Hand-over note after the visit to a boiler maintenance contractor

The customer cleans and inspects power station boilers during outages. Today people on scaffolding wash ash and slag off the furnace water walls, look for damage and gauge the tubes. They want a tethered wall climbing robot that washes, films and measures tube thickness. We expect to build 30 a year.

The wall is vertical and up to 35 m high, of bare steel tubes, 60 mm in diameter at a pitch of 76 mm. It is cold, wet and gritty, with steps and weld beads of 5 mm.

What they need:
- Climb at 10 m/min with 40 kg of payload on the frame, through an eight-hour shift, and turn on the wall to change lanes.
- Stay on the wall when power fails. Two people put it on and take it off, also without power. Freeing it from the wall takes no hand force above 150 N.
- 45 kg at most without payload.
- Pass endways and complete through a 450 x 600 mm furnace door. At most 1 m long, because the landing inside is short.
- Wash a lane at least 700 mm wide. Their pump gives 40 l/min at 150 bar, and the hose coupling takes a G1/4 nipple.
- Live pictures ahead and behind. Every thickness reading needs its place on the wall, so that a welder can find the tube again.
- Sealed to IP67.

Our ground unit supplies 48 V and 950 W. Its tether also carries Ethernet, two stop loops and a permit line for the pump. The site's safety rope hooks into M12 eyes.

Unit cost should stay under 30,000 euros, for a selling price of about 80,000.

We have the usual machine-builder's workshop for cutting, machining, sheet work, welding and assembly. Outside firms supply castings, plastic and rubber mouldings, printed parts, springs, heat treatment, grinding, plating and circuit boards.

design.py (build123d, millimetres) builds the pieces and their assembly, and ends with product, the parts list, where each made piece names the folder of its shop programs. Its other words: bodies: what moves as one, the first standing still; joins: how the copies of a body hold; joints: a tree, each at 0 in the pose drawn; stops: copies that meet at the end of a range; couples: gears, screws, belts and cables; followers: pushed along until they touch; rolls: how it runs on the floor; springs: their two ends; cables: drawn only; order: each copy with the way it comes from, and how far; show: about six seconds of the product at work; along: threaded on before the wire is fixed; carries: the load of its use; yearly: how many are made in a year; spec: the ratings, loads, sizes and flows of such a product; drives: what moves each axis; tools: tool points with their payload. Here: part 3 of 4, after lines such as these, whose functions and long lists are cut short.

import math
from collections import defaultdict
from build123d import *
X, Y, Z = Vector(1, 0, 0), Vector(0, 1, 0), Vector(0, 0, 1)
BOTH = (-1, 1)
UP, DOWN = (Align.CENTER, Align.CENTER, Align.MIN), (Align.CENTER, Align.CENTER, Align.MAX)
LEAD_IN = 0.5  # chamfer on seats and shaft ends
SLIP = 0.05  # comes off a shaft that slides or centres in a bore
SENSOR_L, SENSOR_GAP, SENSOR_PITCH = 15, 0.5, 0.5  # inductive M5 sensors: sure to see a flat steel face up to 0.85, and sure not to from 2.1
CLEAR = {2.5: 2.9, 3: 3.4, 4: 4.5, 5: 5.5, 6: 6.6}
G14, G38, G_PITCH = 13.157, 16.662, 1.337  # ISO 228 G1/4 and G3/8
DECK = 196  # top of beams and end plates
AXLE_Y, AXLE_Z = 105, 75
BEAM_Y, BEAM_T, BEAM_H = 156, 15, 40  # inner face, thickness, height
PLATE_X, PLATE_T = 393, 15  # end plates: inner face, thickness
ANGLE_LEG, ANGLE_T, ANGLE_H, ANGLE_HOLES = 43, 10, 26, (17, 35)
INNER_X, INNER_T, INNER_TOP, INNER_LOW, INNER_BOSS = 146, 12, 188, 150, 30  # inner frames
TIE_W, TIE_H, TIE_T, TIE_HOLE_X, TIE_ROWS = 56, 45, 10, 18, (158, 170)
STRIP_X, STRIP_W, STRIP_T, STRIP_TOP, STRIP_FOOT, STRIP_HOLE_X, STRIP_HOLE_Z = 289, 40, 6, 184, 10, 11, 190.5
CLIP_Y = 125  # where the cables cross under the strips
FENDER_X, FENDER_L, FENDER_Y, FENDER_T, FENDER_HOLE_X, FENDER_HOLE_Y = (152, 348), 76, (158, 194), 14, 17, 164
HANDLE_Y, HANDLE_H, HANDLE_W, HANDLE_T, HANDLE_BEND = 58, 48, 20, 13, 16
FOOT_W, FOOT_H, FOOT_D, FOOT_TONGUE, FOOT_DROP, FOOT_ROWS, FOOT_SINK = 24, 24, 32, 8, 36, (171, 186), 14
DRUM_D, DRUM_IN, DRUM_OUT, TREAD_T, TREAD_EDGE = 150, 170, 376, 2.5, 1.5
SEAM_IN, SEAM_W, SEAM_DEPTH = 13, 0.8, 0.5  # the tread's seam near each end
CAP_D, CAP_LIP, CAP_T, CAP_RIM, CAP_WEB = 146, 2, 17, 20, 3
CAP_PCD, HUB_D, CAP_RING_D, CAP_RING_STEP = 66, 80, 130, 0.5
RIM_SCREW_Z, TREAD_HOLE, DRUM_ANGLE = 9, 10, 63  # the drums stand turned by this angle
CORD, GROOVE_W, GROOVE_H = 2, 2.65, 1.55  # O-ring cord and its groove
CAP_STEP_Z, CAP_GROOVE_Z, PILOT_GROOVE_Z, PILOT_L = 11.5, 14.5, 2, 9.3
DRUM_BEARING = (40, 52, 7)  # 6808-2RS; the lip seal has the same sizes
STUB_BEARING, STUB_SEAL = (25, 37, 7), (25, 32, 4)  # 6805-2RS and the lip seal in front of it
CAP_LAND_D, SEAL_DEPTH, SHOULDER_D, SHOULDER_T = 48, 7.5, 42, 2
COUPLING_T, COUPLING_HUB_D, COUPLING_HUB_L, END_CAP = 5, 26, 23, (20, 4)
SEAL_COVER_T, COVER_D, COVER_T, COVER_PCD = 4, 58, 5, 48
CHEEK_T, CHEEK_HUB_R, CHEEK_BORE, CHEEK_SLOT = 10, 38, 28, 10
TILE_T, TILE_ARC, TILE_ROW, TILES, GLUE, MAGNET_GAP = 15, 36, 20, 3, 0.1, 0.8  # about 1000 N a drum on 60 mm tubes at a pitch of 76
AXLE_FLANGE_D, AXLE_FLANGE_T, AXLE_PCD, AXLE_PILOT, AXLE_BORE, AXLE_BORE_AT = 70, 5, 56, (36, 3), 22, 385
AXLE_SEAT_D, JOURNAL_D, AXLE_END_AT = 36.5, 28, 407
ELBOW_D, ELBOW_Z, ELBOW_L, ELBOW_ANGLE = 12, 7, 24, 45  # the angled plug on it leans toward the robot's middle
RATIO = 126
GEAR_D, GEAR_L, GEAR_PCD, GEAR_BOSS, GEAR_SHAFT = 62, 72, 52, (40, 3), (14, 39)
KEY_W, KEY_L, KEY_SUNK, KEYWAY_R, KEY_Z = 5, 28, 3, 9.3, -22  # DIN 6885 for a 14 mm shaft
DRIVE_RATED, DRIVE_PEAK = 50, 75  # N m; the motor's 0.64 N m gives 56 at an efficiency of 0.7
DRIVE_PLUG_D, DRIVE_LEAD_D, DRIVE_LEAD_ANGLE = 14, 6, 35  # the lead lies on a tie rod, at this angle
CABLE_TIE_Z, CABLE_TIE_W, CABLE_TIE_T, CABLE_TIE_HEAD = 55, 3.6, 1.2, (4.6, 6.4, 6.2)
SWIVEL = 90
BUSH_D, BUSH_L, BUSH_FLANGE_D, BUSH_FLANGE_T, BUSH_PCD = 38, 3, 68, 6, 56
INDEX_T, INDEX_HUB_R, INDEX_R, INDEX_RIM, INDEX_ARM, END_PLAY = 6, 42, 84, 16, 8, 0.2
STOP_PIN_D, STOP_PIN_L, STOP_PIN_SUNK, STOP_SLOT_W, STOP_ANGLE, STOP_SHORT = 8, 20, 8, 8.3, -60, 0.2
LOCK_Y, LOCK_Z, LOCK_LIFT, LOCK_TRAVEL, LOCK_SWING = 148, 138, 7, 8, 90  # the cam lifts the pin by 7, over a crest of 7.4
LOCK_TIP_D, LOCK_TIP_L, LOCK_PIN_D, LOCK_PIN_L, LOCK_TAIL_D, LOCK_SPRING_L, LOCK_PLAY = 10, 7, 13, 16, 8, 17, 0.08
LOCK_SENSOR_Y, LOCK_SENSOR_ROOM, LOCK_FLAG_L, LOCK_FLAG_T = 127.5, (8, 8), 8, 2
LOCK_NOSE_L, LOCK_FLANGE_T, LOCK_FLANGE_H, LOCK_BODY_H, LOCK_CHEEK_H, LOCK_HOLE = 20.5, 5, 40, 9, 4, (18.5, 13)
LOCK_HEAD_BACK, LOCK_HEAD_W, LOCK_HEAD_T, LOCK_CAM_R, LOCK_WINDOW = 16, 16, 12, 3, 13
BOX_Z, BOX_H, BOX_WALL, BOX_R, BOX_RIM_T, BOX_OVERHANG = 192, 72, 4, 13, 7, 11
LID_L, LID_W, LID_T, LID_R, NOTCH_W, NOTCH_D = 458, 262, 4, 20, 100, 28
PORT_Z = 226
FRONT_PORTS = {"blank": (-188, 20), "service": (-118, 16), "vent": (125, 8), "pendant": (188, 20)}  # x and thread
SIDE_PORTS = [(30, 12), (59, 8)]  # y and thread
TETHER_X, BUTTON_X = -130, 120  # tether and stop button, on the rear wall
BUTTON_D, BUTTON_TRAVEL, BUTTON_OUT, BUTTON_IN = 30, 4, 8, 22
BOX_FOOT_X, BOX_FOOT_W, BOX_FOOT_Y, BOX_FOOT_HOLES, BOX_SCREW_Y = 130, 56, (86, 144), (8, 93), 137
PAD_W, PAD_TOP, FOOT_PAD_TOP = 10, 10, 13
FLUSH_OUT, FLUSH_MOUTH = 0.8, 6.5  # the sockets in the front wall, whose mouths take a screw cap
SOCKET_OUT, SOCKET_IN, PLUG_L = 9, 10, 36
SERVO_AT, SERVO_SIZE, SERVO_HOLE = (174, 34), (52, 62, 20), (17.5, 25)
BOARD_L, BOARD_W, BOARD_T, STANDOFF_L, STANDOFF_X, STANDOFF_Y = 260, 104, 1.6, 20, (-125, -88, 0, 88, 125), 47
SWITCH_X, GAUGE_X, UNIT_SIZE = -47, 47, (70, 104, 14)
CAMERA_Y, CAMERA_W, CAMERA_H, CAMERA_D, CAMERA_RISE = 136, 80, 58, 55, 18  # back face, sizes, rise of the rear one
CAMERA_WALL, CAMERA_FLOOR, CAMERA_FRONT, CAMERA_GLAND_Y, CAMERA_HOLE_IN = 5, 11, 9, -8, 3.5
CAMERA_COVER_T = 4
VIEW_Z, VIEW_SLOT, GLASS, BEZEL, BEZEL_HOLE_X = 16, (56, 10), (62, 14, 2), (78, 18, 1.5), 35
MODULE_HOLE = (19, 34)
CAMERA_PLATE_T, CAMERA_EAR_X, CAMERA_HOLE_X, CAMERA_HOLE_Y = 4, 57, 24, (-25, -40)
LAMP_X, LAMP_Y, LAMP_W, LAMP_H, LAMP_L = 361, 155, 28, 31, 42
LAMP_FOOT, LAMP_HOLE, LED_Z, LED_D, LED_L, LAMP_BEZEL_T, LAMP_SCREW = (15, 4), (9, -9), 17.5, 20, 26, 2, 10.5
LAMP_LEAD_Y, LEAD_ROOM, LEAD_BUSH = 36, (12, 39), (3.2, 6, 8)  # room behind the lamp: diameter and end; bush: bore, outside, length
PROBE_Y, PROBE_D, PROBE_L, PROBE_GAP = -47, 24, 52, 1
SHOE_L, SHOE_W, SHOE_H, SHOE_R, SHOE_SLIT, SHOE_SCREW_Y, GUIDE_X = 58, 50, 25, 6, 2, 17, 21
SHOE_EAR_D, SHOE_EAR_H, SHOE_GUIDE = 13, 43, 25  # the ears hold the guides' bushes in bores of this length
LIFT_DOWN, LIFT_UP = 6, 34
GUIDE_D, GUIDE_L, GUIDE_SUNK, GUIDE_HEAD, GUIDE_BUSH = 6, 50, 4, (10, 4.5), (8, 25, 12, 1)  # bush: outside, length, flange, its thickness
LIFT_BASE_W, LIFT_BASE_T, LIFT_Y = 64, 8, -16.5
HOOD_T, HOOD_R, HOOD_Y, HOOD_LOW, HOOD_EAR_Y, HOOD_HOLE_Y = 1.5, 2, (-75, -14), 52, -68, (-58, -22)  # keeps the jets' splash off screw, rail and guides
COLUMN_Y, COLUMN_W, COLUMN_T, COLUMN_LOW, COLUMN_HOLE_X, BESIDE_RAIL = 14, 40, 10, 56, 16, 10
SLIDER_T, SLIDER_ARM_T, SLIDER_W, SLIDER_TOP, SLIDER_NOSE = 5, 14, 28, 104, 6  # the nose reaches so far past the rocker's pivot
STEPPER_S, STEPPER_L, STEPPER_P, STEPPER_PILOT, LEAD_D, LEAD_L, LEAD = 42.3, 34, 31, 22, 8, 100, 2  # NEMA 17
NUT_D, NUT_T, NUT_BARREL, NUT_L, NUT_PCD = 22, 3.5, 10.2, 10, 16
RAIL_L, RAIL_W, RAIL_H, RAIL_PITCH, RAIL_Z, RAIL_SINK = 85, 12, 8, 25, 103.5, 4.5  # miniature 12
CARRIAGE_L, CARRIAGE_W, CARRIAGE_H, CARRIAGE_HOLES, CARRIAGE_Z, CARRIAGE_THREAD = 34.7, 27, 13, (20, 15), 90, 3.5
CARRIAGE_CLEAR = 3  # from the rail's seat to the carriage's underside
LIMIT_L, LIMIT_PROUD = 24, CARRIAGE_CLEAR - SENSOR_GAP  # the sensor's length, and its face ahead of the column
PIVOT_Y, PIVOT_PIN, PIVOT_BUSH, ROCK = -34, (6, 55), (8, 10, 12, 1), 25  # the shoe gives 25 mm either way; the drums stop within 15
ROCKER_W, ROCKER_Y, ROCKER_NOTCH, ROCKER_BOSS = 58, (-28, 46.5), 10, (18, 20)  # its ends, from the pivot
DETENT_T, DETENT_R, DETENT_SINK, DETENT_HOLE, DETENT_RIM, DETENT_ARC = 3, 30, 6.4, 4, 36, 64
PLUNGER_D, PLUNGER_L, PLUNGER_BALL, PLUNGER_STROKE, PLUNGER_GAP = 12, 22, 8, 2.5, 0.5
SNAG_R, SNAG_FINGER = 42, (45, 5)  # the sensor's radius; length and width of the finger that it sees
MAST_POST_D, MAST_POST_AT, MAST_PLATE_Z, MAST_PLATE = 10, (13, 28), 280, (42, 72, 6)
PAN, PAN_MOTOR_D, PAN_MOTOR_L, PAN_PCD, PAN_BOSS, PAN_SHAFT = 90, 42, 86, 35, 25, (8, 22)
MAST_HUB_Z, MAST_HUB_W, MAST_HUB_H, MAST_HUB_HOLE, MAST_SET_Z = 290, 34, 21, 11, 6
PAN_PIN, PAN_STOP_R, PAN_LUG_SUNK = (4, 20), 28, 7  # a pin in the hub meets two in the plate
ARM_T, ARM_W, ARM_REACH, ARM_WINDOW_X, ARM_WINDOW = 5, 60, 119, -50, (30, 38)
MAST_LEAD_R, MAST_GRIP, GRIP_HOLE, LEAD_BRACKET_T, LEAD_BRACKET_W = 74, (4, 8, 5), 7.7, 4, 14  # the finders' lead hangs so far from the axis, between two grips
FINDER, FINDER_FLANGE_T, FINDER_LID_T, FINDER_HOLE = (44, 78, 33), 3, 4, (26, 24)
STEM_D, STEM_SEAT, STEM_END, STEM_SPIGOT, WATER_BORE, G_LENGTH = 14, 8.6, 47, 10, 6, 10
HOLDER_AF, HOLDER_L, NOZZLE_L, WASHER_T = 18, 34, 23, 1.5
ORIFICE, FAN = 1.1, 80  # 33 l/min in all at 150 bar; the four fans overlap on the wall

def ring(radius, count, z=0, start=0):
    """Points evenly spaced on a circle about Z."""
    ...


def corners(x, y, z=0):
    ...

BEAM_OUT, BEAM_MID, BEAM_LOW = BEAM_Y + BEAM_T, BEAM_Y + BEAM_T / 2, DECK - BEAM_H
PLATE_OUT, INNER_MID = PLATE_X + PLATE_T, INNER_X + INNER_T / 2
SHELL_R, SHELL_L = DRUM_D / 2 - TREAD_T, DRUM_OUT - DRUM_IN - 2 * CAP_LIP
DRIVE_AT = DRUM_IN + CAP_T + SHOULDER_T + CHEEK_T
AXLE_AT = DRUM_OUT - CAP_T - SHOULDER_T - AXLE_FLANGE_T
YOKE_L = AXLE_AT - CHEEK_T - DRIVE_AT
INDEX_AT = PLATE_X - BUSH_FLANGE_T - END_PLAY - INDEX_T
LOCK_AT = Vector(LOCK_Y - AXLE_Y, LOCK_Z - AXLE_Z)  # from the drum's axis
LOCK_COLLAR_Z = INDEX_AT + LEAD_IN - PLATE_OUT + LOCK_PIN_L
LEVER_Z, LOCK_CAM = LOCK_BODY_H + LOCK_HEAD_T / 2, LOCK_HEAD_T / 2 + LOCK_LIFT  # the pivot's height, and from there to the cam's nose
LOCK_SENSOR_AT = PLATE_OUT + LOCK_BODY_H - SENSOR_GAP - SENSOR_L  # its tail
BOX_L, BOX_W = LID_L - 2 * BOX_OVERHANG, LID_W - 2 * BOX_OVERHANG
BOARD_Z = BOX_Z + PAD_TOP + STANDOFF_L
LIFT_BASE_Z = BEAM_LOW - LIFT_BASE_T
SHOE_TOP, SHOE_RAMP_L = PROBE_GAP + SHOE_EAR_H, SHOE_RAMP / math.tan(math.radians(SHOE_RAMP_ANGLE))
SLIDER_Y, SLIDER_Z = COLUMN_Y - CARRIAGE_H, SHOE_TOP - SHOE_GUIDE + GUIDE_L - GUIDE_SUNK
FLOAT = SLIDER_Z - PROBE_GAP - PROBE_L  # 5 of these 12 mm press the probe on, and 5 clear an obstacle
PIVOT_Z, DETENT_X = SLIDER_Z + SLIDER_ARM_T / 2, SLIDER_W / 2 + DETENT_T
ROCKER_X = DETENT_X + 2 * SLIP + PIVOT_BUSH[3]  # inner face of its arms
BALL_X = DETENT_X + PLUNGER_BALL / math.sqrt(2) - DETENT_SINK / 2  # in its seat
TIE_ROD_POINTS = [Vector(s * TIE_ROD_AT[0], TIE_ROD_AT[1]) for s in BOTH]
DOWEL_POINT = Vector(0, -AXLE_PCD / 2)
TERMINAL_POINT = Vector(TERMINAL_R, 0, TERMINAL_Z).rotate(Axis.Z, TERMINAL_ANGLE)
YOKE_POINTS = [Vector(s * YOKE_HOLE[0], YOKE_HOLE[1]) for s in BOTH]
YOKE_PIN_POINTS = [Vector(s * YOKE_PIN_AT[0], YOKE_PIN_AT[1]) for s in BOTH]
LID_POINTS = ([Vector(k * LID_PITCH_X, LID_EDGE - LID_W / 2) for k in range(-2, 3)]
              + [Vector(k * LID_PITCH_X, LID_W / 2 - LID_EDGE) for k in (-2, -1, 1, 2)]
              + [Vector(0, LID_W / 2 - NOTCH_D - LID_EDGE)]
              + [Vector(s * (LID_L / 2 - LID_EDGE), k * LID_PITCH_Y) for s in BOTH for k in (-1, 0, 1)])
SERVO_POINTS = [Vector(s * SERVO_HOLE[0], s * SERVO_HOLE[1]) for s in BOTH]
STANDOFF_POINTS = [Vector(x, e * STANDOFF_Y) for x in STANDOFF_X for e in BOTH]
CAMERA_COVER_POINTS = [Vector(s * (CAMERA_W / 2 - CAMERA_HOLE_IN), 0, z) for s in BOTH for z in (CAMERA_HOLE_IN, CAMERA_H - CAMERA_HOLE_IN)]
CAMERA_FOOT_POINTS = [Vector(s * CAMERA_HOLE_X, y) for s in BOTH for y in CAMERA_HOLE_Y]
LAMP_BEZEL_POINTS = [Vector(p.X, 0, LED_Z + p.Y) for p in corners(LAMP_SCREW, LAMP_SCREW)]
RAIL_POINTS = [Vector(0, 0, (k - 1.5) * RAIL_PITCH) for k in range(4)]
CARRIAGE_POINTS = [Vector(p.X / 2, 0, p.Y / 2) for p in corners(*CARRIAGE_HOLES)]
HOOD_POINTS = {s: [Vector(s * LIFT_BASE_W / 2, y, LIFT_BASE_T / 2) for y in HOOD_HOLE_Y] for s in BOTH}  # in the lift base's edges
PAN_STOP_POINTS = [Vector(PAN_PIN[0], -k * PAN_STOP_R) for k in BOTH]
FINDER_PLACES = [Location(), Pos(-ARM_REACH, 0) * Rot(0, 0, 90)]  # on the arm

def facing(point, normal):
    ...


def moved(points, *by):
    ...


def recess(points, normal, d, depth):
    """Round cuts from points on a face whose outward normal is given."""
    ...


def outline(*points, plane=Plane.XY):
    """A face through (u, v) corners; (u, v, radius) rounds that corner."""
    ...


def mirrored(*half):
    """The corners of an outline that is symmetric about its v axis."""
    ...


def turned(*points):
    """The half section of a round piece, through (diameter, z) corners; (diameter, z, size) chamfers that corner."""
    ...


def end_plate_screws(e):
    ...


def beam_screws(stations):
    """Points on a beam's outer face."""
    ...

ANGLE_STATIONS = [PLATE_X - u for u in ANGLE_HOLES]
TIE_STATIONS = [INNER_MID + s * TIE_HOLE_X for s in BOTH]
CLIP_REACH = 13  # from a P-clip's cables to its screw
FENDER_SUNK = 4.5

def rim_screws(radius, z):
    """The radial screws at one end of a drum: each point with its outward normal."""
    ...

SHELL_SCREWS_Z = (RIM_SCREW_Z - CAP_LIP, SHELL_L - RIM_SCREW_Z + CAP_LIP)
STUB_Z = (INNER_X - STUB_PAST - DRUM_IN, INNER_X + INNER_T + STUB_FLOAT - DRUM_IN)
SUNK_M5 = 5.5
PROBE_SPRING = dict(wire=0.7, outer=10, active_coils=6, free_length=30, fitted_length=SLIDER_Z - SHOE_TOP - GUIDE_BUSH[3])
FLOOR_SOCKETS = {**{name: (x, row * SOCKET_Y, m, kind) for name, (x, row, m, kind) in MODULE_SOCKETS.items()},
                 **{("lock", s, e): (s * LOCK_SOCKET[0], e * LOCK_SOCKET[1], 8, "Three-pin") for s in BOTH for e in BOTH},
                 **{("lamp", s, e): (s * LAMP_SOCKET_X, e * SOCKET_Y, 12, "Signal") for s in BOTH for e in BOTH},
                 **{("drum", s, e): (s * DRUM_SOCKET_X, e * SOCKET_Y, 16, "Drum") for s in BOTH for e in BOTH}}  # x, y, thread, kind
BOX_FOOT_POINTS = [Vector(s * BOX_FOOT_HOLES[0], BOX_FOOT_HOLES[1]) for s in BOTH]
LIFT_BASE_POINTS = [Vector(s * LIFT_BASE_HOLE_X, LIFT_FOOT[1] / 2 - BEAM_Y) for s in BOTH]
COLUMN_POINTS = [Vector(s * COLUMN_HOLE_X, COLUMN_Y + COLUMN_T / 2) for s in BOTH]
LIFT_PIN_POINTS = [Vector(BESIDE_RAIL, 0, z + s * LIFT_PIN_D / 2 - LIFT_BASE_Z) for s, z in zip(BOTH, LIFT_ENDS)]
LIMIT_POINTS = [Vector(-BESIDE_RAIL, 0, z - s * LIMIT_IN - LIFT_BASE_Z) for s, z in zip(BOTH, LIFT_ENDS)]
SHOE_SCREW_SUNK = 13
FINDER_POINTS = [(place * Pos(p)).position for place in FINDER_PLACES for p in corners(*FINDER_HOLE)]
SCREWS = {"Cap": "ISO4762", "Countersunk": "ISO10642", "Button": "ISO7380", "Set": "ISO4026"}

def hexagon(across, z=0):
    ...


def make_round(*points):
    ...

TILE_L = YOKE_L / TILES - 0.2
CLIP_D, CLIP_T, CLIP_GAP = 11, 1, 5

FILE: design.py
def make_angled_plug(m):
    """Its cable leaves along +Y."""
    with BuildPart() as plug:
        revolve(turned((m, -5), (m + 3.5, -5, LEAD_IN), (m + 3.5, 1, LEAD_IN), (m, 1), (m, ELBOW_Z + ELBOW_D / 2, 1), (0, ELBOW_Z + ELBOW_D / 2), (0, 0), (m, 0)))
        with Locations(facing((0, 0, ELBOW_Z), Y)):
            Cylinder(ELBOW_D / 2 - LEAD_IN, ELBOW_L, align=UP)
    return plug.part


def make_stop_switch():
    """It seats on z = 0, like a socket."""
    return make_round((0, -BUTTON_IN), (15, -BUTTON_IN), (15, -7), (16, -7), (16, 0), (24, 0), (24, BUTTON_OUT, LEAD_IN), (10.1, BUTTON_OUT), (10.1, 3), (12.1, 3), (12.1, -4), (0, -4))


def make_stop_button():
    under = BUTTON_OUT + BUTTON_TRAVEL
    return make_round((0, 1), (12, 1), (12, 3), (10, 3), (10, under), (BUTTON_D, under, 1), (BUTTON_D, under + 6), (BUTTON_D / 2, under + 9), (0, under + 9))


def make_blanking_plug(m):
    with BuildPart() as plug:
        revolve(turned((0, -6), (m, -6, LEAD_IN), (m, 0), (m + 3, 0), (m + 3, 1, 0.3), (0, 1)))
        extrude(hexagon(m // 2, 1), -5, mode=Mode.SUBTRACT)
    return plug.part


def make_servo_drive():
    with BuildPart() as drive:
        Box(*SERVO_SIZE[:2], 4, align=UP)
        Box(SERVO_SIZE[0], SERVO_SIZE[1] - 20, SERVO_SIZE[2], align=UP)
        with Locations((0, 0, SERVO_SIZE[2])):
            with GridLocations(18, 1, 3, 1):
                Box(9, 26, 5, align=UP)  # motor, supply and bus sockets
        recess(SERVO_POINTS, -Z, CLEAR[3], 4)
    return drive.part


def make_boxed_unit():
    """The case of the Ethernet switch and of the gauge's electronics."""
    with BuildPart() as unit:
        Box(*UNIT_SIZE[:2], 3, align=UP)
        Box(UNIT_SIZE[0], UNIT_SIZE[1] - 20, UNIT_SIZE[2], align=UP)
        recess([(0, e * STANDOFF_Y, 0) for e in BOTH], -Z, CLEAR[3], 3)
    return unit.part


def make_standoff():
    with BuildPart() as standoff:
        extrude(hexagon(5.5), STANDOFF_L)
        Cylinder(1.5, 4.5, align=DOWN)
        recess([(0, 0, STANDOFF_L)], Z, 3, 6)
    return standoff.part


MODULE_T = 6


def make_camera_module():
    """Sits on the inside of the housing's front wall, with its lens and two lamps in the slot."""
    with BuildPart() as module:
        with Locations((0, 0, 28)):
            Box(56, MODULE_T, 32, align=(Align.CENTER, Align.MIN, Align.CENTER))
            Box(30, 20, 30, align=(Align.CENTER, Align.MIN, Align.CENTER))
        with Locations(*[facing((x, 0, VIEW_Z), -Y) for x in (-18, 0, 18)]):
            Cylinder(4.5, 6, align=UP)
        recess([(s * MODULE_HOLE[0], 0, MODULE_HOLE[1]) for s in BOTH], -Y, CLEAR[3], MODULE_T)
    return module.part


def make_glass():
    with BuildPart() as glass:
        with BuildSketch(Plane.XZ):
            SlotOverall(*GLASS[:2])
        extrude(amount=-GLASS[2])
    return glass.part


def make_led():
    """Its lead leaves the potted back on the axis, and is threaded through the housing before its plug is fitted."""
    lens = [(d, LAMP_BEZEL_T + rise) for d, rise in ((14, 1), (11, 1), (9, -0.5), (7, -0.5), (4, 1), (0, 1))]  # a ring round a small dome
    return make_round((0, -LED_L), (LED_D - 0.1, -LED_L, LEAD_IN), (LED_D - 0.1, 0), (LED_D - 2.5, 0), (LED_D - 2.5, LAMP_BEZEL_T), *lens)


def make_cable_bush(bore, d, length):
    """Its collar sits on z = 0."""
    return make_round((bore, -length), (d, -length, 0.3), (d, 0), (d + 2, 0), (d + 2, 1.5, 0.3), (bore, 1.5, 0.3))


def make_stepper():
    with BuildPart() as stepper:
        Box(STEPPER_S, STEPPER_S, STEPPER_L, align=DOWN)
        chamfer(stepper.edges().filter_by(Axis.Z), 4.5)
        Cylinder(STEPPER_PILOT / 2, 2, align=UP)
        recess([(0, 0, 2)], Z, LEAD_D + 0.1, 22)
        recess(corners(STEPPER_P / 2, STEPPER_P / 2), Z, 3, 4.5)
    return stepper.part


def make_lead_screw():
    return make_round((0, -19.9), (LEAD_D, -19.9), (LEAD_D, LEAD_L, 0.8), (0, LEAD_L))


def make_lead_nut():
    with BuildPart() as nut:
        revolve(turned((LEAD_D + 0.1, -NUT_L), (NUT_BARREL, -NUT_L), (NUT_BARREL, 0), (NUT_D, 0), (NUT_D, NUT_T), (NUT_BARREL, NUT_T), (NUT_BARREL, NUT_T + 1.5), (LEAD_D + 0.1, NUT_T + 1.5)))
        recess(ring(NUT_PCD / 2, 4, start=45), -Z, 3.5, NUT_T)
    return nut.part


def rail_section(play=0):
    """The rail runs along Z and stands toward -Y."""
    w, h = RAIL_W / 2 + play, RAIL_H
    return outline(*mirrored((w, 0), (w, -0.45 * h), (w - 1, -0.58 * h), (w - 1, -0.68 * h), (w, -0.8 * h), (w, -h - play)))


def make_rail():
    with BuildPart() as rail:
        extrude(rail_section(), RAIL_L / 2, both=True)
        recess(RAIL_POINTS, Y, 3.5, RAIL_H)
        recess(moved(RAIL_POINTS, 0, -RAIL_H), -Y, 6, RAIL_SINK)
    return rail.part


def make_carriage():
    with BuildPart() as carriage:
        extrude(outline(*mirrored((CARRIAGE_W / 2, -CARRIAGE_H), (CARRIAGE_W / 2, -CARRIAGE_CLEAR))), CARRIAGE_L / 2, both=True)
        extrude(rail_section(0.1), CARRIAGE_L, both=True, mode=Mode.SUBTRACT)
        recess(moved(CARRIAGE_POINTS, 0, -CARRIAGE_H), -Y, 3, CARRIAGE_THREAD)
    return carriage.part


def make_limit_switch():
    """Its face stands proud of the column's, which lies on z = 0."""
    return make_round((0, LIMIT_PROUD - LIMIT_L), (5, LIMIT_PROUD - LIMIT_L), (5, LIMIT_PROUD, 0.3), (0, LIMIT_PROUD))


def make_short_sensor():
    """Its tail lies on z = 0."""
    return make_round((0, -SENSOR_L), (5, -SENSOR_L, 0.3), (5, 0), (0, 0))


def make_plunger_body():
    """Its nose lies on z = 0; the rolled lip keeps the ball."""
    mouth, bore, floor = PLUNGER_BALL - 0.2, PLUNGER_BALL + 0.1, -0.7 * PLUNGER_L
    with BuildPart() as body:
        revolve(turned((0, -PLUNGER_L), (PLUNGER_D, -PLUNGER_L, 1), (PLUNGER_D, 0, 1), (mouth, 0), (mouth, -0.6), (bore, -0.6), (bore, floor), (0, floor)))
        with Locations((0, 0, -PLUNGER_L)):
            Box(PLUNGER_D, 2, 2.5, align=UP, mode=Mode.SUBTRACT)
    return body.part


def make_plunger_ball():
    with BuildPart() as ball:
        Sphere(PLUNGER_BALL / 2)
    return ball.part


def make_guide_pin():
    """ISO 7379"""
    head, top = GUIDE_HEAD[0], GUIDE_L + GUIDE_HEAD[1]
    with BuildPart() as pin:
        revolve(turned((0, -9.5), (5, -9.5, LEAD_IN), (5, -2.4), (3.9, -2.4), (3.9, 0), (GUIDE_D, 0), (GUIDE_D, GUIDE_L), (head, GUIDE_L), (head, top, 0.4), (0, top)))
        extrude(hexagon(3, top), -2.4, mode=Mode.SUBTRACT)
    return pin.part


def make_flanged_bush(shaft, d, length, flange, thick):
    return make_round((shaft + 0.06, thick - length), (d, thick - length, 0.3), (d, 0), (flange, 0), (flange, thick), (shaft + 0.06, thick))


def make_probe():
    """Magnet and coil in a steel case, behind a ceramic face."""
    return make_round((0, 0), (PROBE_D, 0, 1), (PROBE_D, PROBE_L, LEAD_IN), (8, PROBE_L), (8, PROBE_L + 6), (0, PROBE_L + 6))


def make_pan_motor():
    d, bore = PAN_MOTOR_D, PAN_SHAFT[0] + 0.1
    with BuildPart() as motor:
        revolve(turned((0, -PAN_MOTOR_L), (d - 4, -PAN_MOTOR_L, 1), (d - 4, -74), (d, -74), (d, -35), (d - 1, -34.5), (d, -34), (d, 0, LEAD_IN), (PAN_BOSS, 0), (PAN_BOSS, 2),
                       (bore, 2), (bore, -15), (0, -15)))
        recess(ring(PAN_PCD / 2, 4, start=45), Z, 4, 8)
    return motor.part


PAN_FLAT = 3  # from the shaft's axis


def make_pan_shaft():
    d, length = PAN_SHAFT
    with BuildPart() as shaft:
        revolve(turned((0, -14.9), (d - 0.02, -14.9), (d - 0.02, length, LEAD_IN), (0, length)))
        with Locations((PAN_FLAT, 0, length)):
            Box(d, d, 16, align=(Align.MIN, Align.CENTER, Align.MAX), mode=Mode.SUBTRACT)
    return shaft.part


def make_range_finder():
    """It looks along +Y."""
    width, length, high = FINDER
    with BuildPart() as finder:
        Box(width, length, high, align=UP)
        fillet(finder.edges().filter_by(Axis.Z) + finder.edges().group_by(Axis.Z)[-1], 1.5)
        with BuildSketch(Plane.XY.offset(high - FINDER_LID_T)):  # the lid's seam
            Rectangle(width, length)
            RectangleRounded(width - 2 * SEAM_DEPTH, length - 2 * SEAM_DEPTH, 1, mode=Mode.SUBTRACT)
        extrude(amount=-SEAM_DEPTH, mode=Mode.SUBTRACT)
        Box(ARM_W, length, FINDER_FLANGE_T, align=UP)
        recess([(s * 9, length / 2, high / 2 + 1) for s in BOTH], Y, 13, 2)
        recess(corners(*FINDER_HOLE), -Z, CLEAR[3], FINDER_FLANGE_T)
    return finder.part


def make_nozzle():
    with BuildPart() as nozzle:
        revolve(turned((0, -G_LENGTH), (G14, -G_LENGTH, 0.9), (G14, 14), (10, 16), (10, NOZZLE_L, 1), (0, NOZZLE_L)))
        extrude(hexagon(14), 10)
        recess([(0, 0, -G_LENGTH)], -Z, WATER_BORE, NOZZLE_L + 4)
        recess([(0, 0, NOZZLE_L)], Z, ORIFICE, 7)
        with Locations((0, 0, NOZZLE_L)):
            Box(10, 1.6, 2, align=DOWN, mode=Mode.SUBTRACT)  # spreads the jet into a fan
    return nozzle.part


INLET_L = 24


def make_inlet():
    with BuildPart() as inlet:
        revolve(turned((0, -G_LENGTH - WASHER_T), (G38, -G_LENGTH - WASHER_T, 0.9), (G38, 0), (22, 0), (22, 3), (27, 3), (27, 19), (20, INLET_L), (0, INLET_L)))
        extrude(hexagon(25, 3), 12)
        recess([(0, 0, INLET_L)], Z, 8, INLET_L + G_LENGTH + WASHER_T)
        recess([(0, 0, INLET_L)], Z, G14, G_LENGTH + 2)
    return inlet.part


def make_inlet_nipple():
    return make_round((8, -G_LENGTH), (G14, -G_LENGTH, 0.9), (G14, 0), (15, 0), (15, 4), (13, 4), (13, 12), (11, 13), (11, 16), (13, 17), (13, 27, 1), (8, 27))


def make_end_plug():
    """DIN 908 G3/8"""
    with BuildPart() as plug:
        revolve(turned((0, -12), (G38, -12, 0.9), (G38, 0), (22, 0), (22, 3, LEAD_IN), (0, 3)))
        extrude(hexagon(8, 3), -7.5, mode=Mode.SUBTRACT)
    return plug.part


# ---------------------------------------------------------------- assembly

PLACES = defaultdict(list)  # of each piece's copies
BODIES = defaultdict(list, frame=[])
STANDARD_SCREWS = {}
JOINS, JOINTS, STOPS, COUPLES, FOLLOWERS, SPRINGS, DRIVES, WHEELS = [], [], [], [], [], [], [], []
HERE, FLIPPED = Location(), Rot(180, 0, 0)


def listed(vector):
    return [round(c, 3) + 0 for c in Vector(vector)]


class Group:
    """What is built aside as one. Pieces are fitted in its own frame, in the order of assembly, each from the way given."""

    def __init__(self, name, frame=HERE, body="frame"):
        self.name, self.frame, self.body, self.steps = name, frame, body, []

    def point(self, *at):
        return (self.frame * Pos(Vector(*at))).position

    def way(self, along):
        return self.point(along) - self.point(0, 0, 0)

    def copy(self, piece, place=HERE, body=None):
        PLACES[piece].append(self.frame * (place if isinstance(place, Location) else Pos(Vector(place))))
        name = f"{piece}-{len(PLACES[piece])}"
        BODIES[body or self.body].append(name)
        return name

    def put(self, copies, way=None, travel=0, **more):
        self.steps.append({"put": copies, **({"from": listed(self.way(way)), "travel": travel} if way else {}), **more})
        return copies

    def fit(self, piece, place=HERE, way=None, travel=0, body=None, **more):
        return self.put([self.copy(piece, place, body)], way, travel, **more)[0]

    def fit_all(self, piece, places, way, travel, body=None, **more):
        return self.put([self.copy(piece, place, body) for place in places], way, travel, **more)

    def screw_in(self, piece, points, normal, travel, **more):
        return self.fit_all(piece, [facing(p, normal) for p in points], normal, travel, **more)

    def screws(self, kind, m, length, points, normal, **more):
        """All screws are stainless, and go in with medium thread locker."""
        piece = f"{kind} screw M{m}x{length}"
        STANDARD_SCREWS[piece] = {"bought": f"{SCREWS[kind]} M{m}x{length}", "finish": "stainless steel"}
        return self.screw_in(piece, points, normal, length + 8, **more)

    def take(self, group, way=None, travel=0, **more):
        self.steps.append({"group": group.name, "steps": group.steps})
        self.put(["@" + group.name], way, travel, **more)

    def joint(self, name, kind, on, moves, at, axis, **more):
        JOINTS.append({"name": name, "type": kind, "on": on, "moves": moves, "at": listed(self.point(at)), "axis": listed(self.way(axis)), **more})


def stops(joint, *ends):
    STOPS.extend({"joint": joint, "at": at, "between": pair} for at, *pair in ends)


def side(s):
    """The frame of the left (-1) or right (1) half, on the drums' level."""
    return Location(Plane(origin=(0, 0, AXLE_Z), x_dir=s * Y, z_dir=s * X))


def half_turn(e):
    """Takes what is drawn for the front (-1) round to the rear (1)."""
    return Rot(0, 0, 90 + 90 * e)


def corner(s, e):
    return f"{'front' if e < 0 else 'rear'} {'left' if s < 0 else 'right'}"

def drum_frame(s, e):
    return side(s) * Pos(s * e * AXLE_Y, 0)


def elbow_frame(s, e):
    return drum_frame(s, e) * Pos(0, 0, AXLE_END_AT + SOCKET_OUT) * Rot(0, 0, s * e * ELBOW_ANGLE)


def floor_connectors(z):
    """The places of the connectors under the box, by their kind."""
    places = defaultdict(list)
    for x, y, _, kind in FLOOR_SOCKETS.values():
        places[kind].append((x, y, z))
    return places.items()


DRUM_RPM = 21.2  # 10 m/min


def build_carrier(name, frame, s):
    """The drive and the magnets, between two cheeks on the hollow axle."""
    drum, rotor, spin = name + " drum", name + " rotor", Rot(0, 0, s * DRUM_ANGLE)
    core = Group(name + " core", frame * Pos(0, 0, DRIVE_AT), name + " carrier")
    bodies = {"Gearbox": None, "Gearbox shaft": drum, "Motor case": None, "Motor stator": None, "Motor rotor": rotor, "Brake": None, "Brake disc": rotor, "Encoder": None}
    unit = dict(zip(bodies, core.put([core.copy(piece, spin if body == drum else HERE, body) for piece, body in bodies.items()])))
    core.fit("Key", spin * Location(Plane(origin=(GEAR_SHAFT[0] / 2 - KEY_SUNK, 0, KEY_Z), x_dir=Z, z_dir=X)), X.rotate(Axis.Z, s * DRUM_ANGLE), 30, drum)
    drive_cheek = core.fit("Drive cheek", HERE, -Z, 40)
    core.screws("Cap", 5, 12, ring(GEAR_PCD / 2, 4, SUNK_M5 - CHEEK_T), -Z)

    yoke = core.fit("Yoke", HERE, Z, 150)
    core.screws("Cap", 5, 16, moved(YOKE_POINTS, 0, 0, SUNK_M5 - CHEEK_T), -Z)
    pins = core.screw_in("Yoke pin", moved(YOKE_PIN_POINTS, 0, 0, -CHEEK_T), -Z, 25)
    JOINS.extend([pin, other, "press"] for pin in pins for other in (drive_cheek, yoke))
    rods = core.fit_all("Tie rod", TIE_ROD_POINTS, Z, 150)
    core.screws("Cap", 5, 16, moved(TIE_ROD_POINTS, 0, 0, SUNK_M5 - CHEEK_T), -Z)
    face = YOKE_L + CHEEK_T
    axle_cheek = core.fit("Axle cheek", (0, 0, face), Z, 20)
    core.screws("Cap", 5, 16, moved(YOKE_POINTS + TIE_ROD_POINTS, 0, 0, face - SUNK_M5), Z)
    pins = core.screw_in("Yoke pin", moved(YOKE_PIN_POINTS, 0, 0, face), Z, 25)
    JOINS.extend([pin, other, "press"] for pin in pins for other in (axle_cheek, yoke))
    for k in BOTH:  # one row with north outward, one with south; the end tiles go against the cheeks, then the middle one between them
        for n in sorted(range(TILES), key=lambda n: 0 < n < TILES - 1):
            place = Rot(0, 0, k * TILE_ROW) * Pos(0, 0, (n + 0.5) * YOKE_L / TILES - TILE_L / 2)
            JOINS.append([core.fit("Magnet tile", place, (-Y).rotate(Axis.Z, k * TILE_ROW), 30), yoke, "glue"])

    axle = Group(name + " axle", frame * Pos(0, 0, AXLE_AT), core.body)
    axle.fit("Axle")
    axle.fit("Drum socket", (0, 0, AXLE_END_AT - AXLE_AT), Z, 20)
    JOINS.append([core.fit("Axle dowel", DOWEL_POINT + Z * (YOKE_L + LEAD_IN), Z, 20), axle_cheek, "press"])
    core.take(axle, Z, 20)  # the socket's lead, with its plug, hangs out of the axle and is laid into the cheek's slot
    core.screws("Countersunk", 5, 12, ring(AXLE_PCD / 2, 6, face + AXLE_FLANGE_T), Z)
    core.fit("Drive plug", facing(TERMINAL_POINT - Z * SOCKET_OUT, -Z), path=[listed(core.way(-Z * SOCKET_OUT)), listed(core.way(Y * 40))])
    tie = core.fit("Cable tie", Pos(TIE_ROD_POINTS[0] + Z * CABLE_TIE_Z) * Rot(0, 0, DRIVE_LEAD_ANGLE), in_place="tied")
    JOINS.append([tie, rods[0], "tie"])

    core.joint(drum, "hinge", core.body, drum, (0, 0, 0), s * Z)
    core.joint(rotor, "hinge", core.body, rotor, (0, 0, GEAR_L), s * Z)
    COUPLES.append({"follows": rotor, "drive": drum, "ratio": RATIO, "between": [unit["Motor rotor"], unit["Gearbox shaft"]], "unit": True})
    DRIVES.append({"joint": drum, "by": [unit["Motor stator"], unit["Motor rotor"]], "rated": DRIVE_RATED, "peak": DRIVE_PEAK, "speed": round(6 * DRUM_RPM), "brake": True})
    return core


def build_drum(s, e):
    name, frame = corner(s, e), drum_frame(s, e) * Rot(0, 0, s * DRUM_ANGLE)
    drum = Group(name + " wheel", frame, name + " drum")
    core = build_carrier(name, drum_frame(s, e), s)
    drum.take(core)

    tyre = Group(name + " tyre", frame * Pos(0, 0, DRUM_IN + CAP_LIP), drum.body)
    shell, tread = tyre.fit("Drum shell"), tyre.fit("Tread", in_place="poured")  # moulded round the shell
    JOINS.append([tread, shell, "overmould"])
    WHEELS.append([drum.body, tread])
    drum.take(tyre, path=[listed(-2 * Z), listed(250 * s * X)])  # off centre, while the land passes the magnets

    for end, place, way in (("inner", Pos(0, 0, DRUM_IN), -Z), ("outer", Pos(0, 0, DRUM_OUT) * FLIPPED, Z)):
        closure = Group(f"{name} {end} cap", frame * place, drum.body)
        cap = closure.fit("Drum cap")
        closure.fit("Cap O-ring", (0, 0, CAP_GROOVE_Z + GROOVE_W / 2), Z, 15)
        seat_floor = (0, 0, CAP_T - DRUM_BEARING[2])
        outer, _ = closure.put([closure.copy("Drum bearing outer ring", seat_floor), closure.copy("Drum bearing inner ring", seat_floor, core.body)], Z, 15)
        JOINS.append([outer, cap, "press"])
        if end == "outer":
            JOINS.append([closure.fit("Lip seal", (0, 0, SEAL_DEPTH - DRUM_BEARING[2]), -Z, 15), cap, "press"])
        drum.take(closure, way, 65)
    for (inner, way), (outer, _) in zip(*[rim_screws(SHELL_R, DRUM_IN + CAP_LIP + z) for z in SHELL_SCREWS_Z]):
        drum.screws("Countersunk", 4, 10, [inner, outer], way)

    hub = Group(name + " hub", frame * Pos(0, 0, DRUM_IN), drum.body)
    coupling = hub.fit("Coupling")
    hub.fit("Coupling O-ring", (0, 0, PILOT_GROOVE_Z + GROOVE_W / 2), Z, 30)
    JOINS.append([hub.fit("Sealing cap", (0, 0, STUB_Z[0]), -Z, 10), coupling, "press"])
    drum.take(hub, -Z, 40)
    drum.screws("Countersunk", 5, 12, ring(CAP_PCD / 2, 6, DRUM_IN - COUPLING_T), -Z)
    drum.fit("Seal cover", (0, 0, DRUM_OUT), Z, 45)
    drum.screws("Countersunk", 5, 12, ring(CAP_PCD / 2, 6, DRUM_OUT + SEAL_COVER_T), Z)
    right_way_up = Pos(0, 0, INDEX_AT) if s * e > 0 else Pos(0, 0, INDEX_AT + INDEX_T) * Rot(0, 180, 0)
    return drum, drum.fit("Index plate", Rot(0, 0, -s * DRUM_ANGLE) * right_way_up, Z, 40, core.body)


def build_lock(s, e):
    """Gives the group and its pin."""
    name, cam = corner(s, e) + " lock", corner(s, e) + " lever"
    lock = Group(name + " set", side(s) * Pos(s * e * LOCK_Y, LOCK_AT.Y, PLATE_OUT) * half_turn(-s * e), name)
    housing = lock.fit("Lock housing", body="frame")
    spring = lock.fit("Lock spring", (0, 0, LOCK_COLLAR_Z), -Z, 35, "frame")
    pin = lock.fit("Lock pin", HERE, -Z, 45)
    head = lock.fit("Lock head", (0, 0, LEVER_Z), Z, 20, cam)
    cross_pin, = lock.screw_in("Cross pin", [(0, LOCK_HEAD_W / 2, LEVER_Z)], Y, 20, body=cam)
    lever, = lock.screw_in("Lock lever", [(-LOCK_HEAD_BACK, 0, LEVER_Z)], -X, 15, body=cam)
    JOINS.extend([[cross_pin, head, "press"], [lever, head, "glue"]])
    lock.joint(name, "slide", "frame", name, (0, 0, 0), Z, range=[0, LOCK_TRAVEL])
    lock.joint(cam, "hinge", name, cam, (0, 0, LEVER_Z), Y, range=[0, LOCK_SWING], holds_by=[head, housing])
    FOLLOWERS.append({"joint": name, "between": [head, housing], "toward": -1})
    stops(name, (0, head, housing), (LOCK_TRAVEL, pin, housing))
    stops(cam, *[(at, head, pin) for at in (0, LOCK_SWING)])
    SPRINGS.append({"copy": spring, "from": ["frame", listed(lock.point(0, 0, LOCK_COLLAR_Z + LOCK_SPRING_L))], "to": [name, listed(lock.point(0, 0, LOCK_COLLAR_Z))]})
    return lock, pin


def build_frame():
    frame = Group("chassis")
    for s in BOTH:
        inner = Group(f"inner frame {s + 1}", side(s) * Pos(0, 0, INNER_X))
        plate = inner.fit("Inner frame")
        for k in BOTH:
            end = Location(Plane(origin=(k * BEAM_Y, DECK - AXLE_Z, INNER_T / 2), x_dir=-k * Z, z_dir=Y))
            inner.fit("Tie plate", end, k * X, 20)
            inner.screws("Countersunk", 5, 20, [(k * BEAM_Y, z - AXLE_Z, INNER_T / 2) for z in TIE_ROWS], k * X)
            centre = (k * AXLE_Y, 0, 0)
            rings = [inner.copy("Stub bearing outer ring", centre), inner.copy("Stub bearing inner ring", centre, corner(s, s * k) + " drum")]
            inner.put(rings, -Z, 15)
            JOINS.append([inner.fit("Stub seal", (k * AXLE_Y, 0, INNER_T - STUB_SEAL[2]), Z, 15), plate, "press"])
            inner.fit("Bearing cover", centre, -Z, 15)
            inner.screws("Button", 4, 12, moved(ring(COVER_PCD / 2, 4, -COVER_T, 45), *centre), -Z)
        frame.take(inner, *(() if s < 0 else (X, 30)))
    for e, name in zip(BOTH, ("Front beam", "Rear beam")):
        beam = Group(name.lower(), half_turn(e) * Pos(0, -BEAM_MID, DECK))
        beam.fit(name)
        for s in BOTH:
            beam.fit("Corner angle", Location(Plane(origin=(s * PLATE_X, BEAM_T / 2, -ANGLE_H / 2), x_dir=-s * X, z_dir=-s * Z)), Y, 20)
        beam.screws("Cap", 5, 25, beam_screws(ANGLE_STATIONS), -Y)
        fenders = [Vector(s * x, BEAM_MID - FENDER_HOLE_Y, -BEAM_H) for s in BOTH for x in FENDER_X]
        beam.fit_all("Fender", fenders, -Z, 20)
        beam.screws("Cap", 4, 16, [p + Vector(k * FENDER_HOLE_X, 0, FENDER_SUNK - FENDER_T) for p in fenders for k in BOTH], -Z)
        frame.take(beam, e * Y, 70)
        frame.screws("Cap", 5, 25, [beam.point(p) for p in beam_screws(TIE_STATIONS)], e * Y)
    for s in BOTH:
        frame.fit("Cross strip", (s * STRIP_X, 0, STRIP_TOP), Z, 30)
        for e in BOTH:
            frame.screws("Cap", 4, 20, [(s * STRIP_X + k * STRIP_HOLE_X, e * (BEAM_Y - STRIP_FOOT), STRIP_HOLE_Z) for k in BOTH], -e * Y)
    under = STRIP_TOP - STRIP_T
    frame.fit_all("Cable clip", [Location(Plane(origin=p, x_dir=Y * -math.copysign(1, p.Y), z_dir=-Z)) for p in corners(STRIP_X, CLIP_Y, under)], -Z, 60)
    frame.screws("Button", 5, 8, corners(STRIP_X, CLIP_Y - CLIP_REACH, under - 2 * CLIP_T), -Z)
    posts = moved(corners(*MAST_POST_AT), -STRIP_X, 0)
    frame.fit_all("Mast post", moved(posts, 0, 0, STRIP_TOP), Z, 30)
    frame.screws("Cap", 5, 16, moved(posts[2:], 0, 0, under), -Z)
    bracket = frame.fit("Lead bracket", (-STRIP_X, 0, under), -Z, 140)
    frame.screws("Cap", 5, 20, moved(posts[:2], 0, 0, under - LEAD_BRACKET_T), -Z)
    JOINS.append([frame.fit("Lead grip", (-STRIP_X - MAST_LEAD_R, 0, under), Z, 110), bracket, "press"])
    return frame


def fit_drums(robot, s):
    """Slides two drums into an inner frame, and closes that side with its end plate, locks and handle."""
    index_plates, stop_pins = {}, {}
    for e in BOTH:
        drum, index_plates[e] = build_drum(s, e)
        robot.take(drum, s * X, 270)
    end = Group(f"end plate {s + 1}", side(s) * Pos(0, 0, PLATE_X))
    plate = end.fit("End plate")
    for e in BOTH:
        turn = Pos(s * e * AXLE_Y, 0) * Rot(0, 0, STOP_ANGLE if s * e > 0 else 180 - STOP_ANGLE)
        bush = end.fit("Axle bush", turn, -Z, 20)
        stop_pins[e] = end.fit("Swivel stop pin", turn * Pos(BUSH_PCD / 2, 0, STOP_PIN_SUNK - STOP_PIN_L), -Z, 25)
        JOINS.extend([stop_pins[e], other, "glue"] for other in (bush, plate))
        end.screws("Cap", 4, 20, moved(ring(BUSH_PCD / 2, 6, PLATE_T, 30), s * e * AXLE_Y, 0), Z)
    sensors = [Vector(k * LOCK_SENSOR_Y, LOCK_AT.Y) for k in BOTH]
    end.screw_in("Lock sensor", moved(sensors, 0, 0, LOCK_SENSOR_AT - PLATE_X), -Z, 40)
    end.screw_in("Sensor nut", moved(sensors, 0, 0, PLATE_T), Z, 15)  # locks the sensor at the height of a setting block
    handle = Group(f"handle {s + 1}", end.frame * Pos(0, DECK - AXLE_Z, PLATE_T / 2))
    handle.fit("Handle", (0, FOOT_H, 0))
    handle.fit_all("Handle foot", [(k * HANDLE_Y, 0, 0) for k in BOTH], -Y, 20)
    handle.screws("Cap", 6, 20, [(k * HANDLE_Y, FOOT_SINK, 0) for k in BOTH], -Y)
    end.take(handle, Y, 45)
    bolts = [(k * HANDLE_Y, z - AXLE_Z, 0) for k in BOTH for z in FOOT_ROWS]
    end.screws("Cap", 5, 30, moved(bolts, 0, 0, PLATE_T + FOOT_TONGUE), Z)
    end.screw_in("Lock nut M5", bolts, -Z, 20)
    robot.take(end, s * X, 40)
    robot.screws("Cap", 5, 25, [end.point(p + Z * PLATE_T) for k in BOTH for p in end_plate_screws(k)], s * X)
    for e in BOTH:
        name = corner(s, e)
        robot.fit("Circlip", drum_frame(s, e) * Pos(0, 0, PLATE_X + BUSH_L + SLIP), s * X, 25, name + " carrier")
        robot.fit("Axle plug", elbow_frame(s, e), s * X, 20, name + " carrier")
        lock, pin = build_lock(s, e)
        robot.take(lock, s * X, 40)
        robot.screws("Cap", 5, 16, [lock.point(LOCK_HOLE[0], k * LOCK_HOLE[1], LOCK_FLANGE_T) for k in BOTH], s * X)
        # A breaker bar in the index plate swings the unlocked carrier
        robot.joint(name + " swivel", "hinge", "frame", name + " carrier", (s * PLATE_X, e * AXLE_Y, AXLE_Z), -e * X,
                    range=[0, SWIVEL], after={name + " lever": LOCK_SWING}, holds_by=[pin, index_plates[e]])
        stops(name + " swivel", *[(at, index_plates[e], stop_pins[e]) for at in (0, SWIVEL)])


def build_breakaway():
    """The slider with the rocker on it. Gives the group and the rocker."""
    mount = Group("probe mount", Pos(0, PIVOT_Y, PIVOT_Z), "slider")
    slider = mount.fit("Slider", (0, SLIDER_Y - PIVOT_Y, SLIDER_Z - PIVOT_Z))
    plates = {s: mount.fit("Detent plate", Location(Plane(origin=(s * SLIDER_W / 2, 0, 0), x_dir=Y, z_dir=s * X)), s * X, 10) for s in BOTH}
    fork = Group("probe fork", mount.frame, "rocker")
    rocker = fork.fit("Probe rocker")
    for s in BOTH:
        mount.screws("Countersunk", 4, 10, [(s * DETENT_X, LIFT_Y - PIVOT_Y)], s * X)
        JOINS.append([fork.fit("Pivot bush", facing((s * ROCKER_X, 0, 0), -s * X), path=[listed(-12 * s * X), listed(20 * Z)]), rocker, "press"])
    mount.take(fork, -Y, 55)
    JOINS.append([*mount.screw_in("Pivot pin", [(-PIVOT_PIN[1] / 2, 0, 0)], X, 60), slider, "press"])
    free = BALL_X - (DETENT_X + PLUNGER_GAP - PLUNGER_STROKE + PLUNGER_BALL / 2)  # so far a seated ball is pressed in
    for s, name in zip(BOTH, ("left ball", "right ball")):
        unit = [mount.copy("Plunger body", facing((s * (DETENT_X + PLUNGER_GAP), DETENT_R, 0), -s * X), "rocker"), mount.copy("Plunger ball", (s * BALL_X, DETENT_R, 0), name)]
        _, ball = mount.put(unit, s * X, 20)
        mount.joint(name, "slide", "rocker", name, (s * BALL_X, DETENT_R, 0), s * X, range=[round(-free, 2), round(PLUNGER_STROKE - free, 2)])
        FOLLOWERS.append({"joint": name, "between": [ball, plates[s]], "toward": -1})
    mount.screw_in("Snag sensor", [(DETENT_X + SENSOR_GAP + SENSOR_L, SNAG_R, 0)], X, 25, body="rocker")
    mount.screw_in("Sensor nut", [(ROCKER_W / 2, SNAG_R, 0)], X, 15, body="rocker")
    mount.joint("probe rocker", "hinge", "slider", "rocker", (0, 0, 0), X, range=[-ROCK, ROCK], after={"probe float": LIFT_DOWN - PROBE_GAP}, holds_by=[ball, plates[1]])
    stops("probe rocker", *[(k * ROCK, rocker, slider) for k in BOTH])
    return mount, rocker


def build_probe_lift():
    lift = Group("probe module")
    lift.fit("Lift column", (0, COLUMN_Y, LIFT_BASE_Z))
    _, carriage = lift.put([lift.copy("Rail", (0, COLUMN_Y, RAIL_Z)), lift.copy("Carriage", (0, COLUMN_Y, CARRIAGE_Z), "slider")], -Y, 20)
    rail_screws = moved(RAIL_POINTS, 0, COLUMN_Y - RAIL_H + RAIL_SINK, RAIL_Z)
    lift.screws("Cap", 3, 10, rail_screws[2:], -Y)
    lift.screws("Cap", 3, 10, rail_screws[:2], -Y, aside={carriage: [0, 0, LIFT_UP]})
    back = (0, COLUMN_Y + COLUMN_T, LIFT_BASE_Z)
    pins = lift.screw_in("Lift stop pin", moved(LIFT_PIN_POINTS, *back), Y, 25)
    JOINS.extend([pin, "Lift column-1", "press"] for pin in pins)
    lift.fit_all("Limit switch", [facing(p, -Y) for p in moved(LIMIT_POINTS, 0, COLUMN_Y, LIFT_BASE_Z)], Y, 20)  # inductive, set with a feeler gauge under the carriage
    lift.screw_in("Sensor nut", moved(LIMIT_POINTS, *back), Y, 20)

    holder = Group("probe holder", Pos(0, PROBE_Y, PROBE_GAP), "shoe")
    shoe = holder.fit("Probe shoe")
    probe = holder.fit("Thickness probe", HERE, Z, 50)
    JOINS.append([probe, shoe, "clamp"])
    holder.screws("Cap", 4, 25, [(SHOE_L / 2 - SHOE_SCREW_SUNK, SHOE_SCREW_Y, SHOE_H / 2)], X)
    guides = [Vector(k * GUIDE_X, 0, SHOE_EAR_H) for k in BOTH]
    JOINS.extend([bush, shoe, "press"] for bush in holder.fit_all("Guide bush", guides, Z, 45))
    seats = moved(guides, 0, 0, GUIDE_BUSH[3])
    for spring, at in zip(holder.fit_all("Probe spring", seats, Z, 40), seats):
        SPRINGS.append({"copy": spring, "from": ["shoe", listed(holder.point(at))], "to": ["rocker", listed(holder.point(at + Z * PROBE_SPRING["fitted_length"]))]})
    arm_top = SLIDER_Z + SLIDER_ARM_T
    mount, rocker = build_breakaway()
    holder.take(mount, Z, 20)
    guide_pins = holder.screw_in("Guide pin", moved(guides, 0, 0, GUIDE_L - SHOE_GUIDE), -Z, 80, body="rocker")
    lift.take(holder, -Y, 30)
    lift.screws("Cap", 3, 8, moved(CARRIAGE_POINTS, 0, SLIDER_Y - SLIDER_T, CARRIAGE_Z), -Y, body="slider")
    nut = lift.fit("Lead nut", (0, LIFT_Y, arm_top), Z, 100, "slider")
    lift.screws("Cap", 3, 10, moved(ring(NUT_PCD / 2, 4, start=45), 0, LIFT_Y, arm_top + NUT_T), Z, body="slider")

    lift.fit("Lift base", (0, 0, LIFT_BASE_Z), Z, 20)
    lift.screws("Cap", 4, 16, moved(COLUMN_POINTS, 0, 0, BEAM_LOW), Z)
    on_base = Pos(0, LIFT_Y, BEAM_LOW) * FLIPPED
    stepper, screw = lift.put([lift.copy("Lift motor", on_base), lift.copy("Lead screw", on_base, "lead screw")], Z, 115)
    lift.screws("Cap", 3, 12, moved(corners(STEPPER_P / 2, STEPPER_P / 2), 0, LIFT_Y, LIFT_BASE_Z), -Z)
    lift.fit("Lift hood", (0, 0, LIFT_BASE_Z), -Z, 160)
    for s in BOTH:
        lift.screws("Button", 3, 8, moved(HOOD_POINTS[s], s * HOOD_T, 0, LIFT_BASE_Z), s * X)
    lift.fit("Lift foot", (0, -BEAM_Y, BEAM_LOW), Z, 45)
    lift.screws("Cap", 5, 20, moved(LIFT_BASE_POINTS, 0, 0, LIFT_BASE_Z), -Z)

    lift.joint("probe lift", "slide", "frame", "slider", (0, COLUMN_Y - RAIL_H, CARRIAGE_Z), Z, range=[-LIFT_DOWN, LIFT_UP])
    lift.joint("probe float", "slide", "rocker", "shoe", (0, PROBE_Y, SHOE_TOP), Z, range=[0, FLOAT])
    lift.joint("lead screw", "hinge", "frame", "lead screw", (0, LIFT_Y, BEAM_LOW), -Z)
    stops("probe lift", (-LIFT_DOWN, carriage, pins[0]), (LIFT_UP, carriage, pins[1]))
    stops("probe float", (0, guide_pins[0], shoe), (FLOAT, probe, rocker))
    COUPLES.append({"follows": "lead screw", "drive": "probe lift", "ratio": -360 / LEAD, "between": [screw, nut], "unit": True})
    DRIVES.append({"joint": "probe lift", "by": [stepper, screw], "rated": 100, "peak": 150, "speed": 15, "brake": False})
    return lift


def build_control_box():
    box = Group("controller", Pos(0, 0, BOX_Z))
    box.fit("Control box")
    feet = [Pos(s * BOX_FOOT_X, 0) * half_turn(-e) for s in BOTH for e in BOTH]
    box.fit_all("Box foot", feet, -Z, 15)
    box.screws("Countersunk", 4, 10, [(foot * Pos(p + Z * (INNER_TOP - BOX_Z))).position for foot in feet for p in BOX_FOOT_POINTS], -Z)
    for kind, points in floor_connectors(0):
        box.screw_in(kind + " socket", points, -Z, 20)
    for m in (8, 12, 16):
        box.screw_in(f"Panel nut M{m}", [(x, y, BOX_WALL) for x, y, thread, _ in FLOOR_SOCKETS.values() if thread == m], Z, BOX_H)
    port = PORT_Z - BOX_Z
    for use, piece in (("blank", "Blanking plug M20"), ("service", "Service socket"), ("vent", "Vent plug"), ("pendant", "Pendant socket")):
        box.screw_in(piece, [(FRONT_PORTS[use][0], -BOX_W / 2, port)], -Y, 30)
    for use in ("service", "pendant"):
        box.screw_in(use.capitalize() + " cap", [(FRONT_PORTS[use][0], -BOX_W / 2 - FLUSH_OUT, port)], -Y, 30)
    for s in BOTH:
        for y, m in SIDE_PORTS:
            box.screw_in(f"Blanking plug M{m}", [(s * BOX_L / 2, e * y, port) for e in BOTH], s * X, 25)
    box.screw_in("Tether socket", [(TETHER_X, BOX_W / 2, port)], Y, 30)
    seat_of_button = facing((BUTTON_X, BOX_W / 2, port), Y)
    switch, button = box.put([box.copy("Stop switch", seat_of_button), box.copy("Stop button", seat_of_button, "stop button")], Y, 30)
    box.joint("stop button", "slide", "frame", "stop button", seat_of_button.position, -Y, range=[0, BUTTON_TRAVEL], holds_by=[switch, button])
    stops("stop button", *[(at, button, switch) for at in (0, BUTTON_TRAVEL)])
    for (x, m), e in ((FRONT_PORTS["service"], -1), (FRONT_PORTS["pendant"], -1), ((TETHER_X, 20), 1), ((BUTTON_X, 16), 1)):
        box.put([box.copy(f"Panel nut M{m}", facing((x, e * (BOX_W / 2 - BOX_WALL), port), -e * Y))], path=[listed(-BUTTON_IN * e * Y), listed(Z * BOX_H)])
    servos = corners(*SERVO_AT, PAD_TOP)
    box.fit_all("Servo drive", servos, Z, BOX_H)
    box.screws("Cap", 3, 8, [c + p + Z * 4 for c in servos for p in SERVO_POINTS], Z)
    for piece, x in (("Ethernet switch", SWITCH_X), ("Gauge unit", GAUGE_X)):
        box.fit(piece, (x, 0, PAD_TOP), Z, BOX_H)
        box.screws("Cap", 3, 8, [(x, e * STANDOFF_Y, PAD_TOP + 3) for e in BOTH], Z)
    box.fit_all("Standoff", moved(STANDOFF_POINTS, 0, 0, PAD_TOP), Z, BOX_H)
    box.fit("Main board", (0, 0, BOARD_Z - BOX_Z), Z, BOX_H)
    box.screws("Button", 3, 6, moved(STANDOFF_POINTS, 0, 0, BOARD_Z - BOX_Z + BOARD_T), Z)
    box.fit("Lid seal", (0, 0, BOX_H - GROOVE_H + CORD / 2), Z, 10)
    box.fit("Lid", (0, 0, BOX_H), Z, 10)
    box.screws("Countersunk", 4, 10, moved(LID_POINTS, 0, 0, BOX_H + LID_T), Z)
    return box


def build_camera(e):
    name = "Front" if e < 0 else "Rear"
    camera = Group(name.lower() + " camera", half_turn(e) * Pos(0, -CAMERA_Y, DECK + CAMERA_PLATE_T + (CAMERA_RISE if e > 0 else 0)))
    housing = camera.fit(name + " camera housing")
    window, wall = (0, -CAMERA_D, VIEW_Z), CAMERA_FRONT - CAMERA_D
    JOINS.append([camera.fit("Camera glass", window, -Y, 10), housing, "glue"])
    camera.fit("Camera bezel", window, -Y, 10)
    camera.screws("Button", 2.5, 6, [(k * BEZEL_HOLE_X, -CAMERA_D - BEZEL[2], VIEW_Z) for k in BOTH], -Y)
    camera.fit("Camera module", (0, wall, 0), Y, 60)
    camera.screws("Cap", 3, 10, [(k * MODULE_HOLE[0], wall + MODULE_T, MODULE_HOLE[1]) for k in BOTH], Y)
    camera.screw_in("Cable gland", [(0, CAMERA_GLAND_Y, 0)], -Z, 15)
    back = Group(camera.name + " back", camera.frame)
    back.fit("Camera cover")
    back.fit("Camera gasket", (0, GROOVE_H - CORD / 2, 0), -Y, 10)
    camera.take(back, Y, 10)
    camera.screws("Button", 3, 10, moved(CAMERA_COVER_POINTS, 0, CAMERA_COVER_T, 0), Y)
    camera.fit("Camera plate", HERE, -Z, 30)
    camera.screws("Countersunk", 4, 10, moved(CAMERA_FOOT_POINTS, 0, 0, -CAMERA_PLATE_T), -Z)
    return camera


def build_lamp(s, e):
    lamp = Group(corner(s, e) + " lamp", Pos(s * LAMP_X, e * LAMP_Y, DECK) * half_turn(e))
    housing = lamp.fit("Lamp housing")
    lamp.screw_in("Lamp", [(0, 0, LED_Z)], -Y, 45)
    JOINS.append([*lamp.screw_in("Lamp cable bush", [(0, LAMP_LEAD_Y, 0)], -Z, 20), housing, "press"])
    lamp.fit("Lamp bezel", HERE, -Y, 20)
    lamp.screws("Button", 2.5, 6, moved(LAMP_BEZEL_POINTS, 0, -LAMP_BEZEL_T, 0), -Y)
    return lamp


def build_mast():
    mast = Group("mast head", Pos(-STRIP_X, 0, MAST_PLATE_Z))
    plate = mast.fit("Mast plate")
    pins = mast.screw_in("Mast stop pin", moved(PAN_STOP_POINTS, 0, 0, PAN_PIN[1]), Z, 15)
    motor, shaft = mast.put([mast.copy("Pan motor"), mast.copy("Pan shaft", HERE, "mast")], -Z, 30)
    mast.screws("Button", 4, 12, ring(PAN_PCD / 2, 4, MAST_PLATE[2], 45), Z)
    turret = Group("mast turret", Pos(-STRIP_X, 0, MAST_HUB_Z), "mast")
    hub = turret.fit("Mast hub")
    lug, = turret.screw_in("Mast stop pin", [(PAN_LUG_SUNK - MAST_HUB_W / 2 - PAN_PIN[1], 0, MAST_SET_Z)], -X, 15)
    JOINS.extend([[lug, hub, "press"], *[[pin, plate, "press"] for pin in pins]])
    arm = turret.fit("Mast arm", (0, 0, MAST_HUB_H), Z, 15)
    top = MAST_HUB_H + ARM_T
    JOINS.append([turret.fit("Lead grip", (-MAST_LEAD_R, 0, top), Z, 15), arm, "press"])
    turret.screws("Countersunk", 4, 12, corners(MAST_HUB_HOLE, MAST_HUB_HOLE, top), Z)
    turret.fit_all("Range finder", [Pos(0, 0, top) * place for place in FINDER_PLACES], Z, 15)
    turret.screws("Button", 3, 8, moved(FINDER_POINTS, 0, 0, top + FINDER_FLANGE_T), Z)
    mast.joint("mast pan", "hinge", "frame", "mast", (0, 0, 0), Z, range=[-PAN, PAN])
    stops("mast pan", *[(k * PAN, lug, pin) for k, pin in zip(BOTH, pins)])  # at each start the mast is homed slowly against one
    DRIVES.append({"joint": "mast pan", "by": [motor, shaft], "rated": 2, "peak": 4, "speed": 90, "brake": False})
    return mast, turret
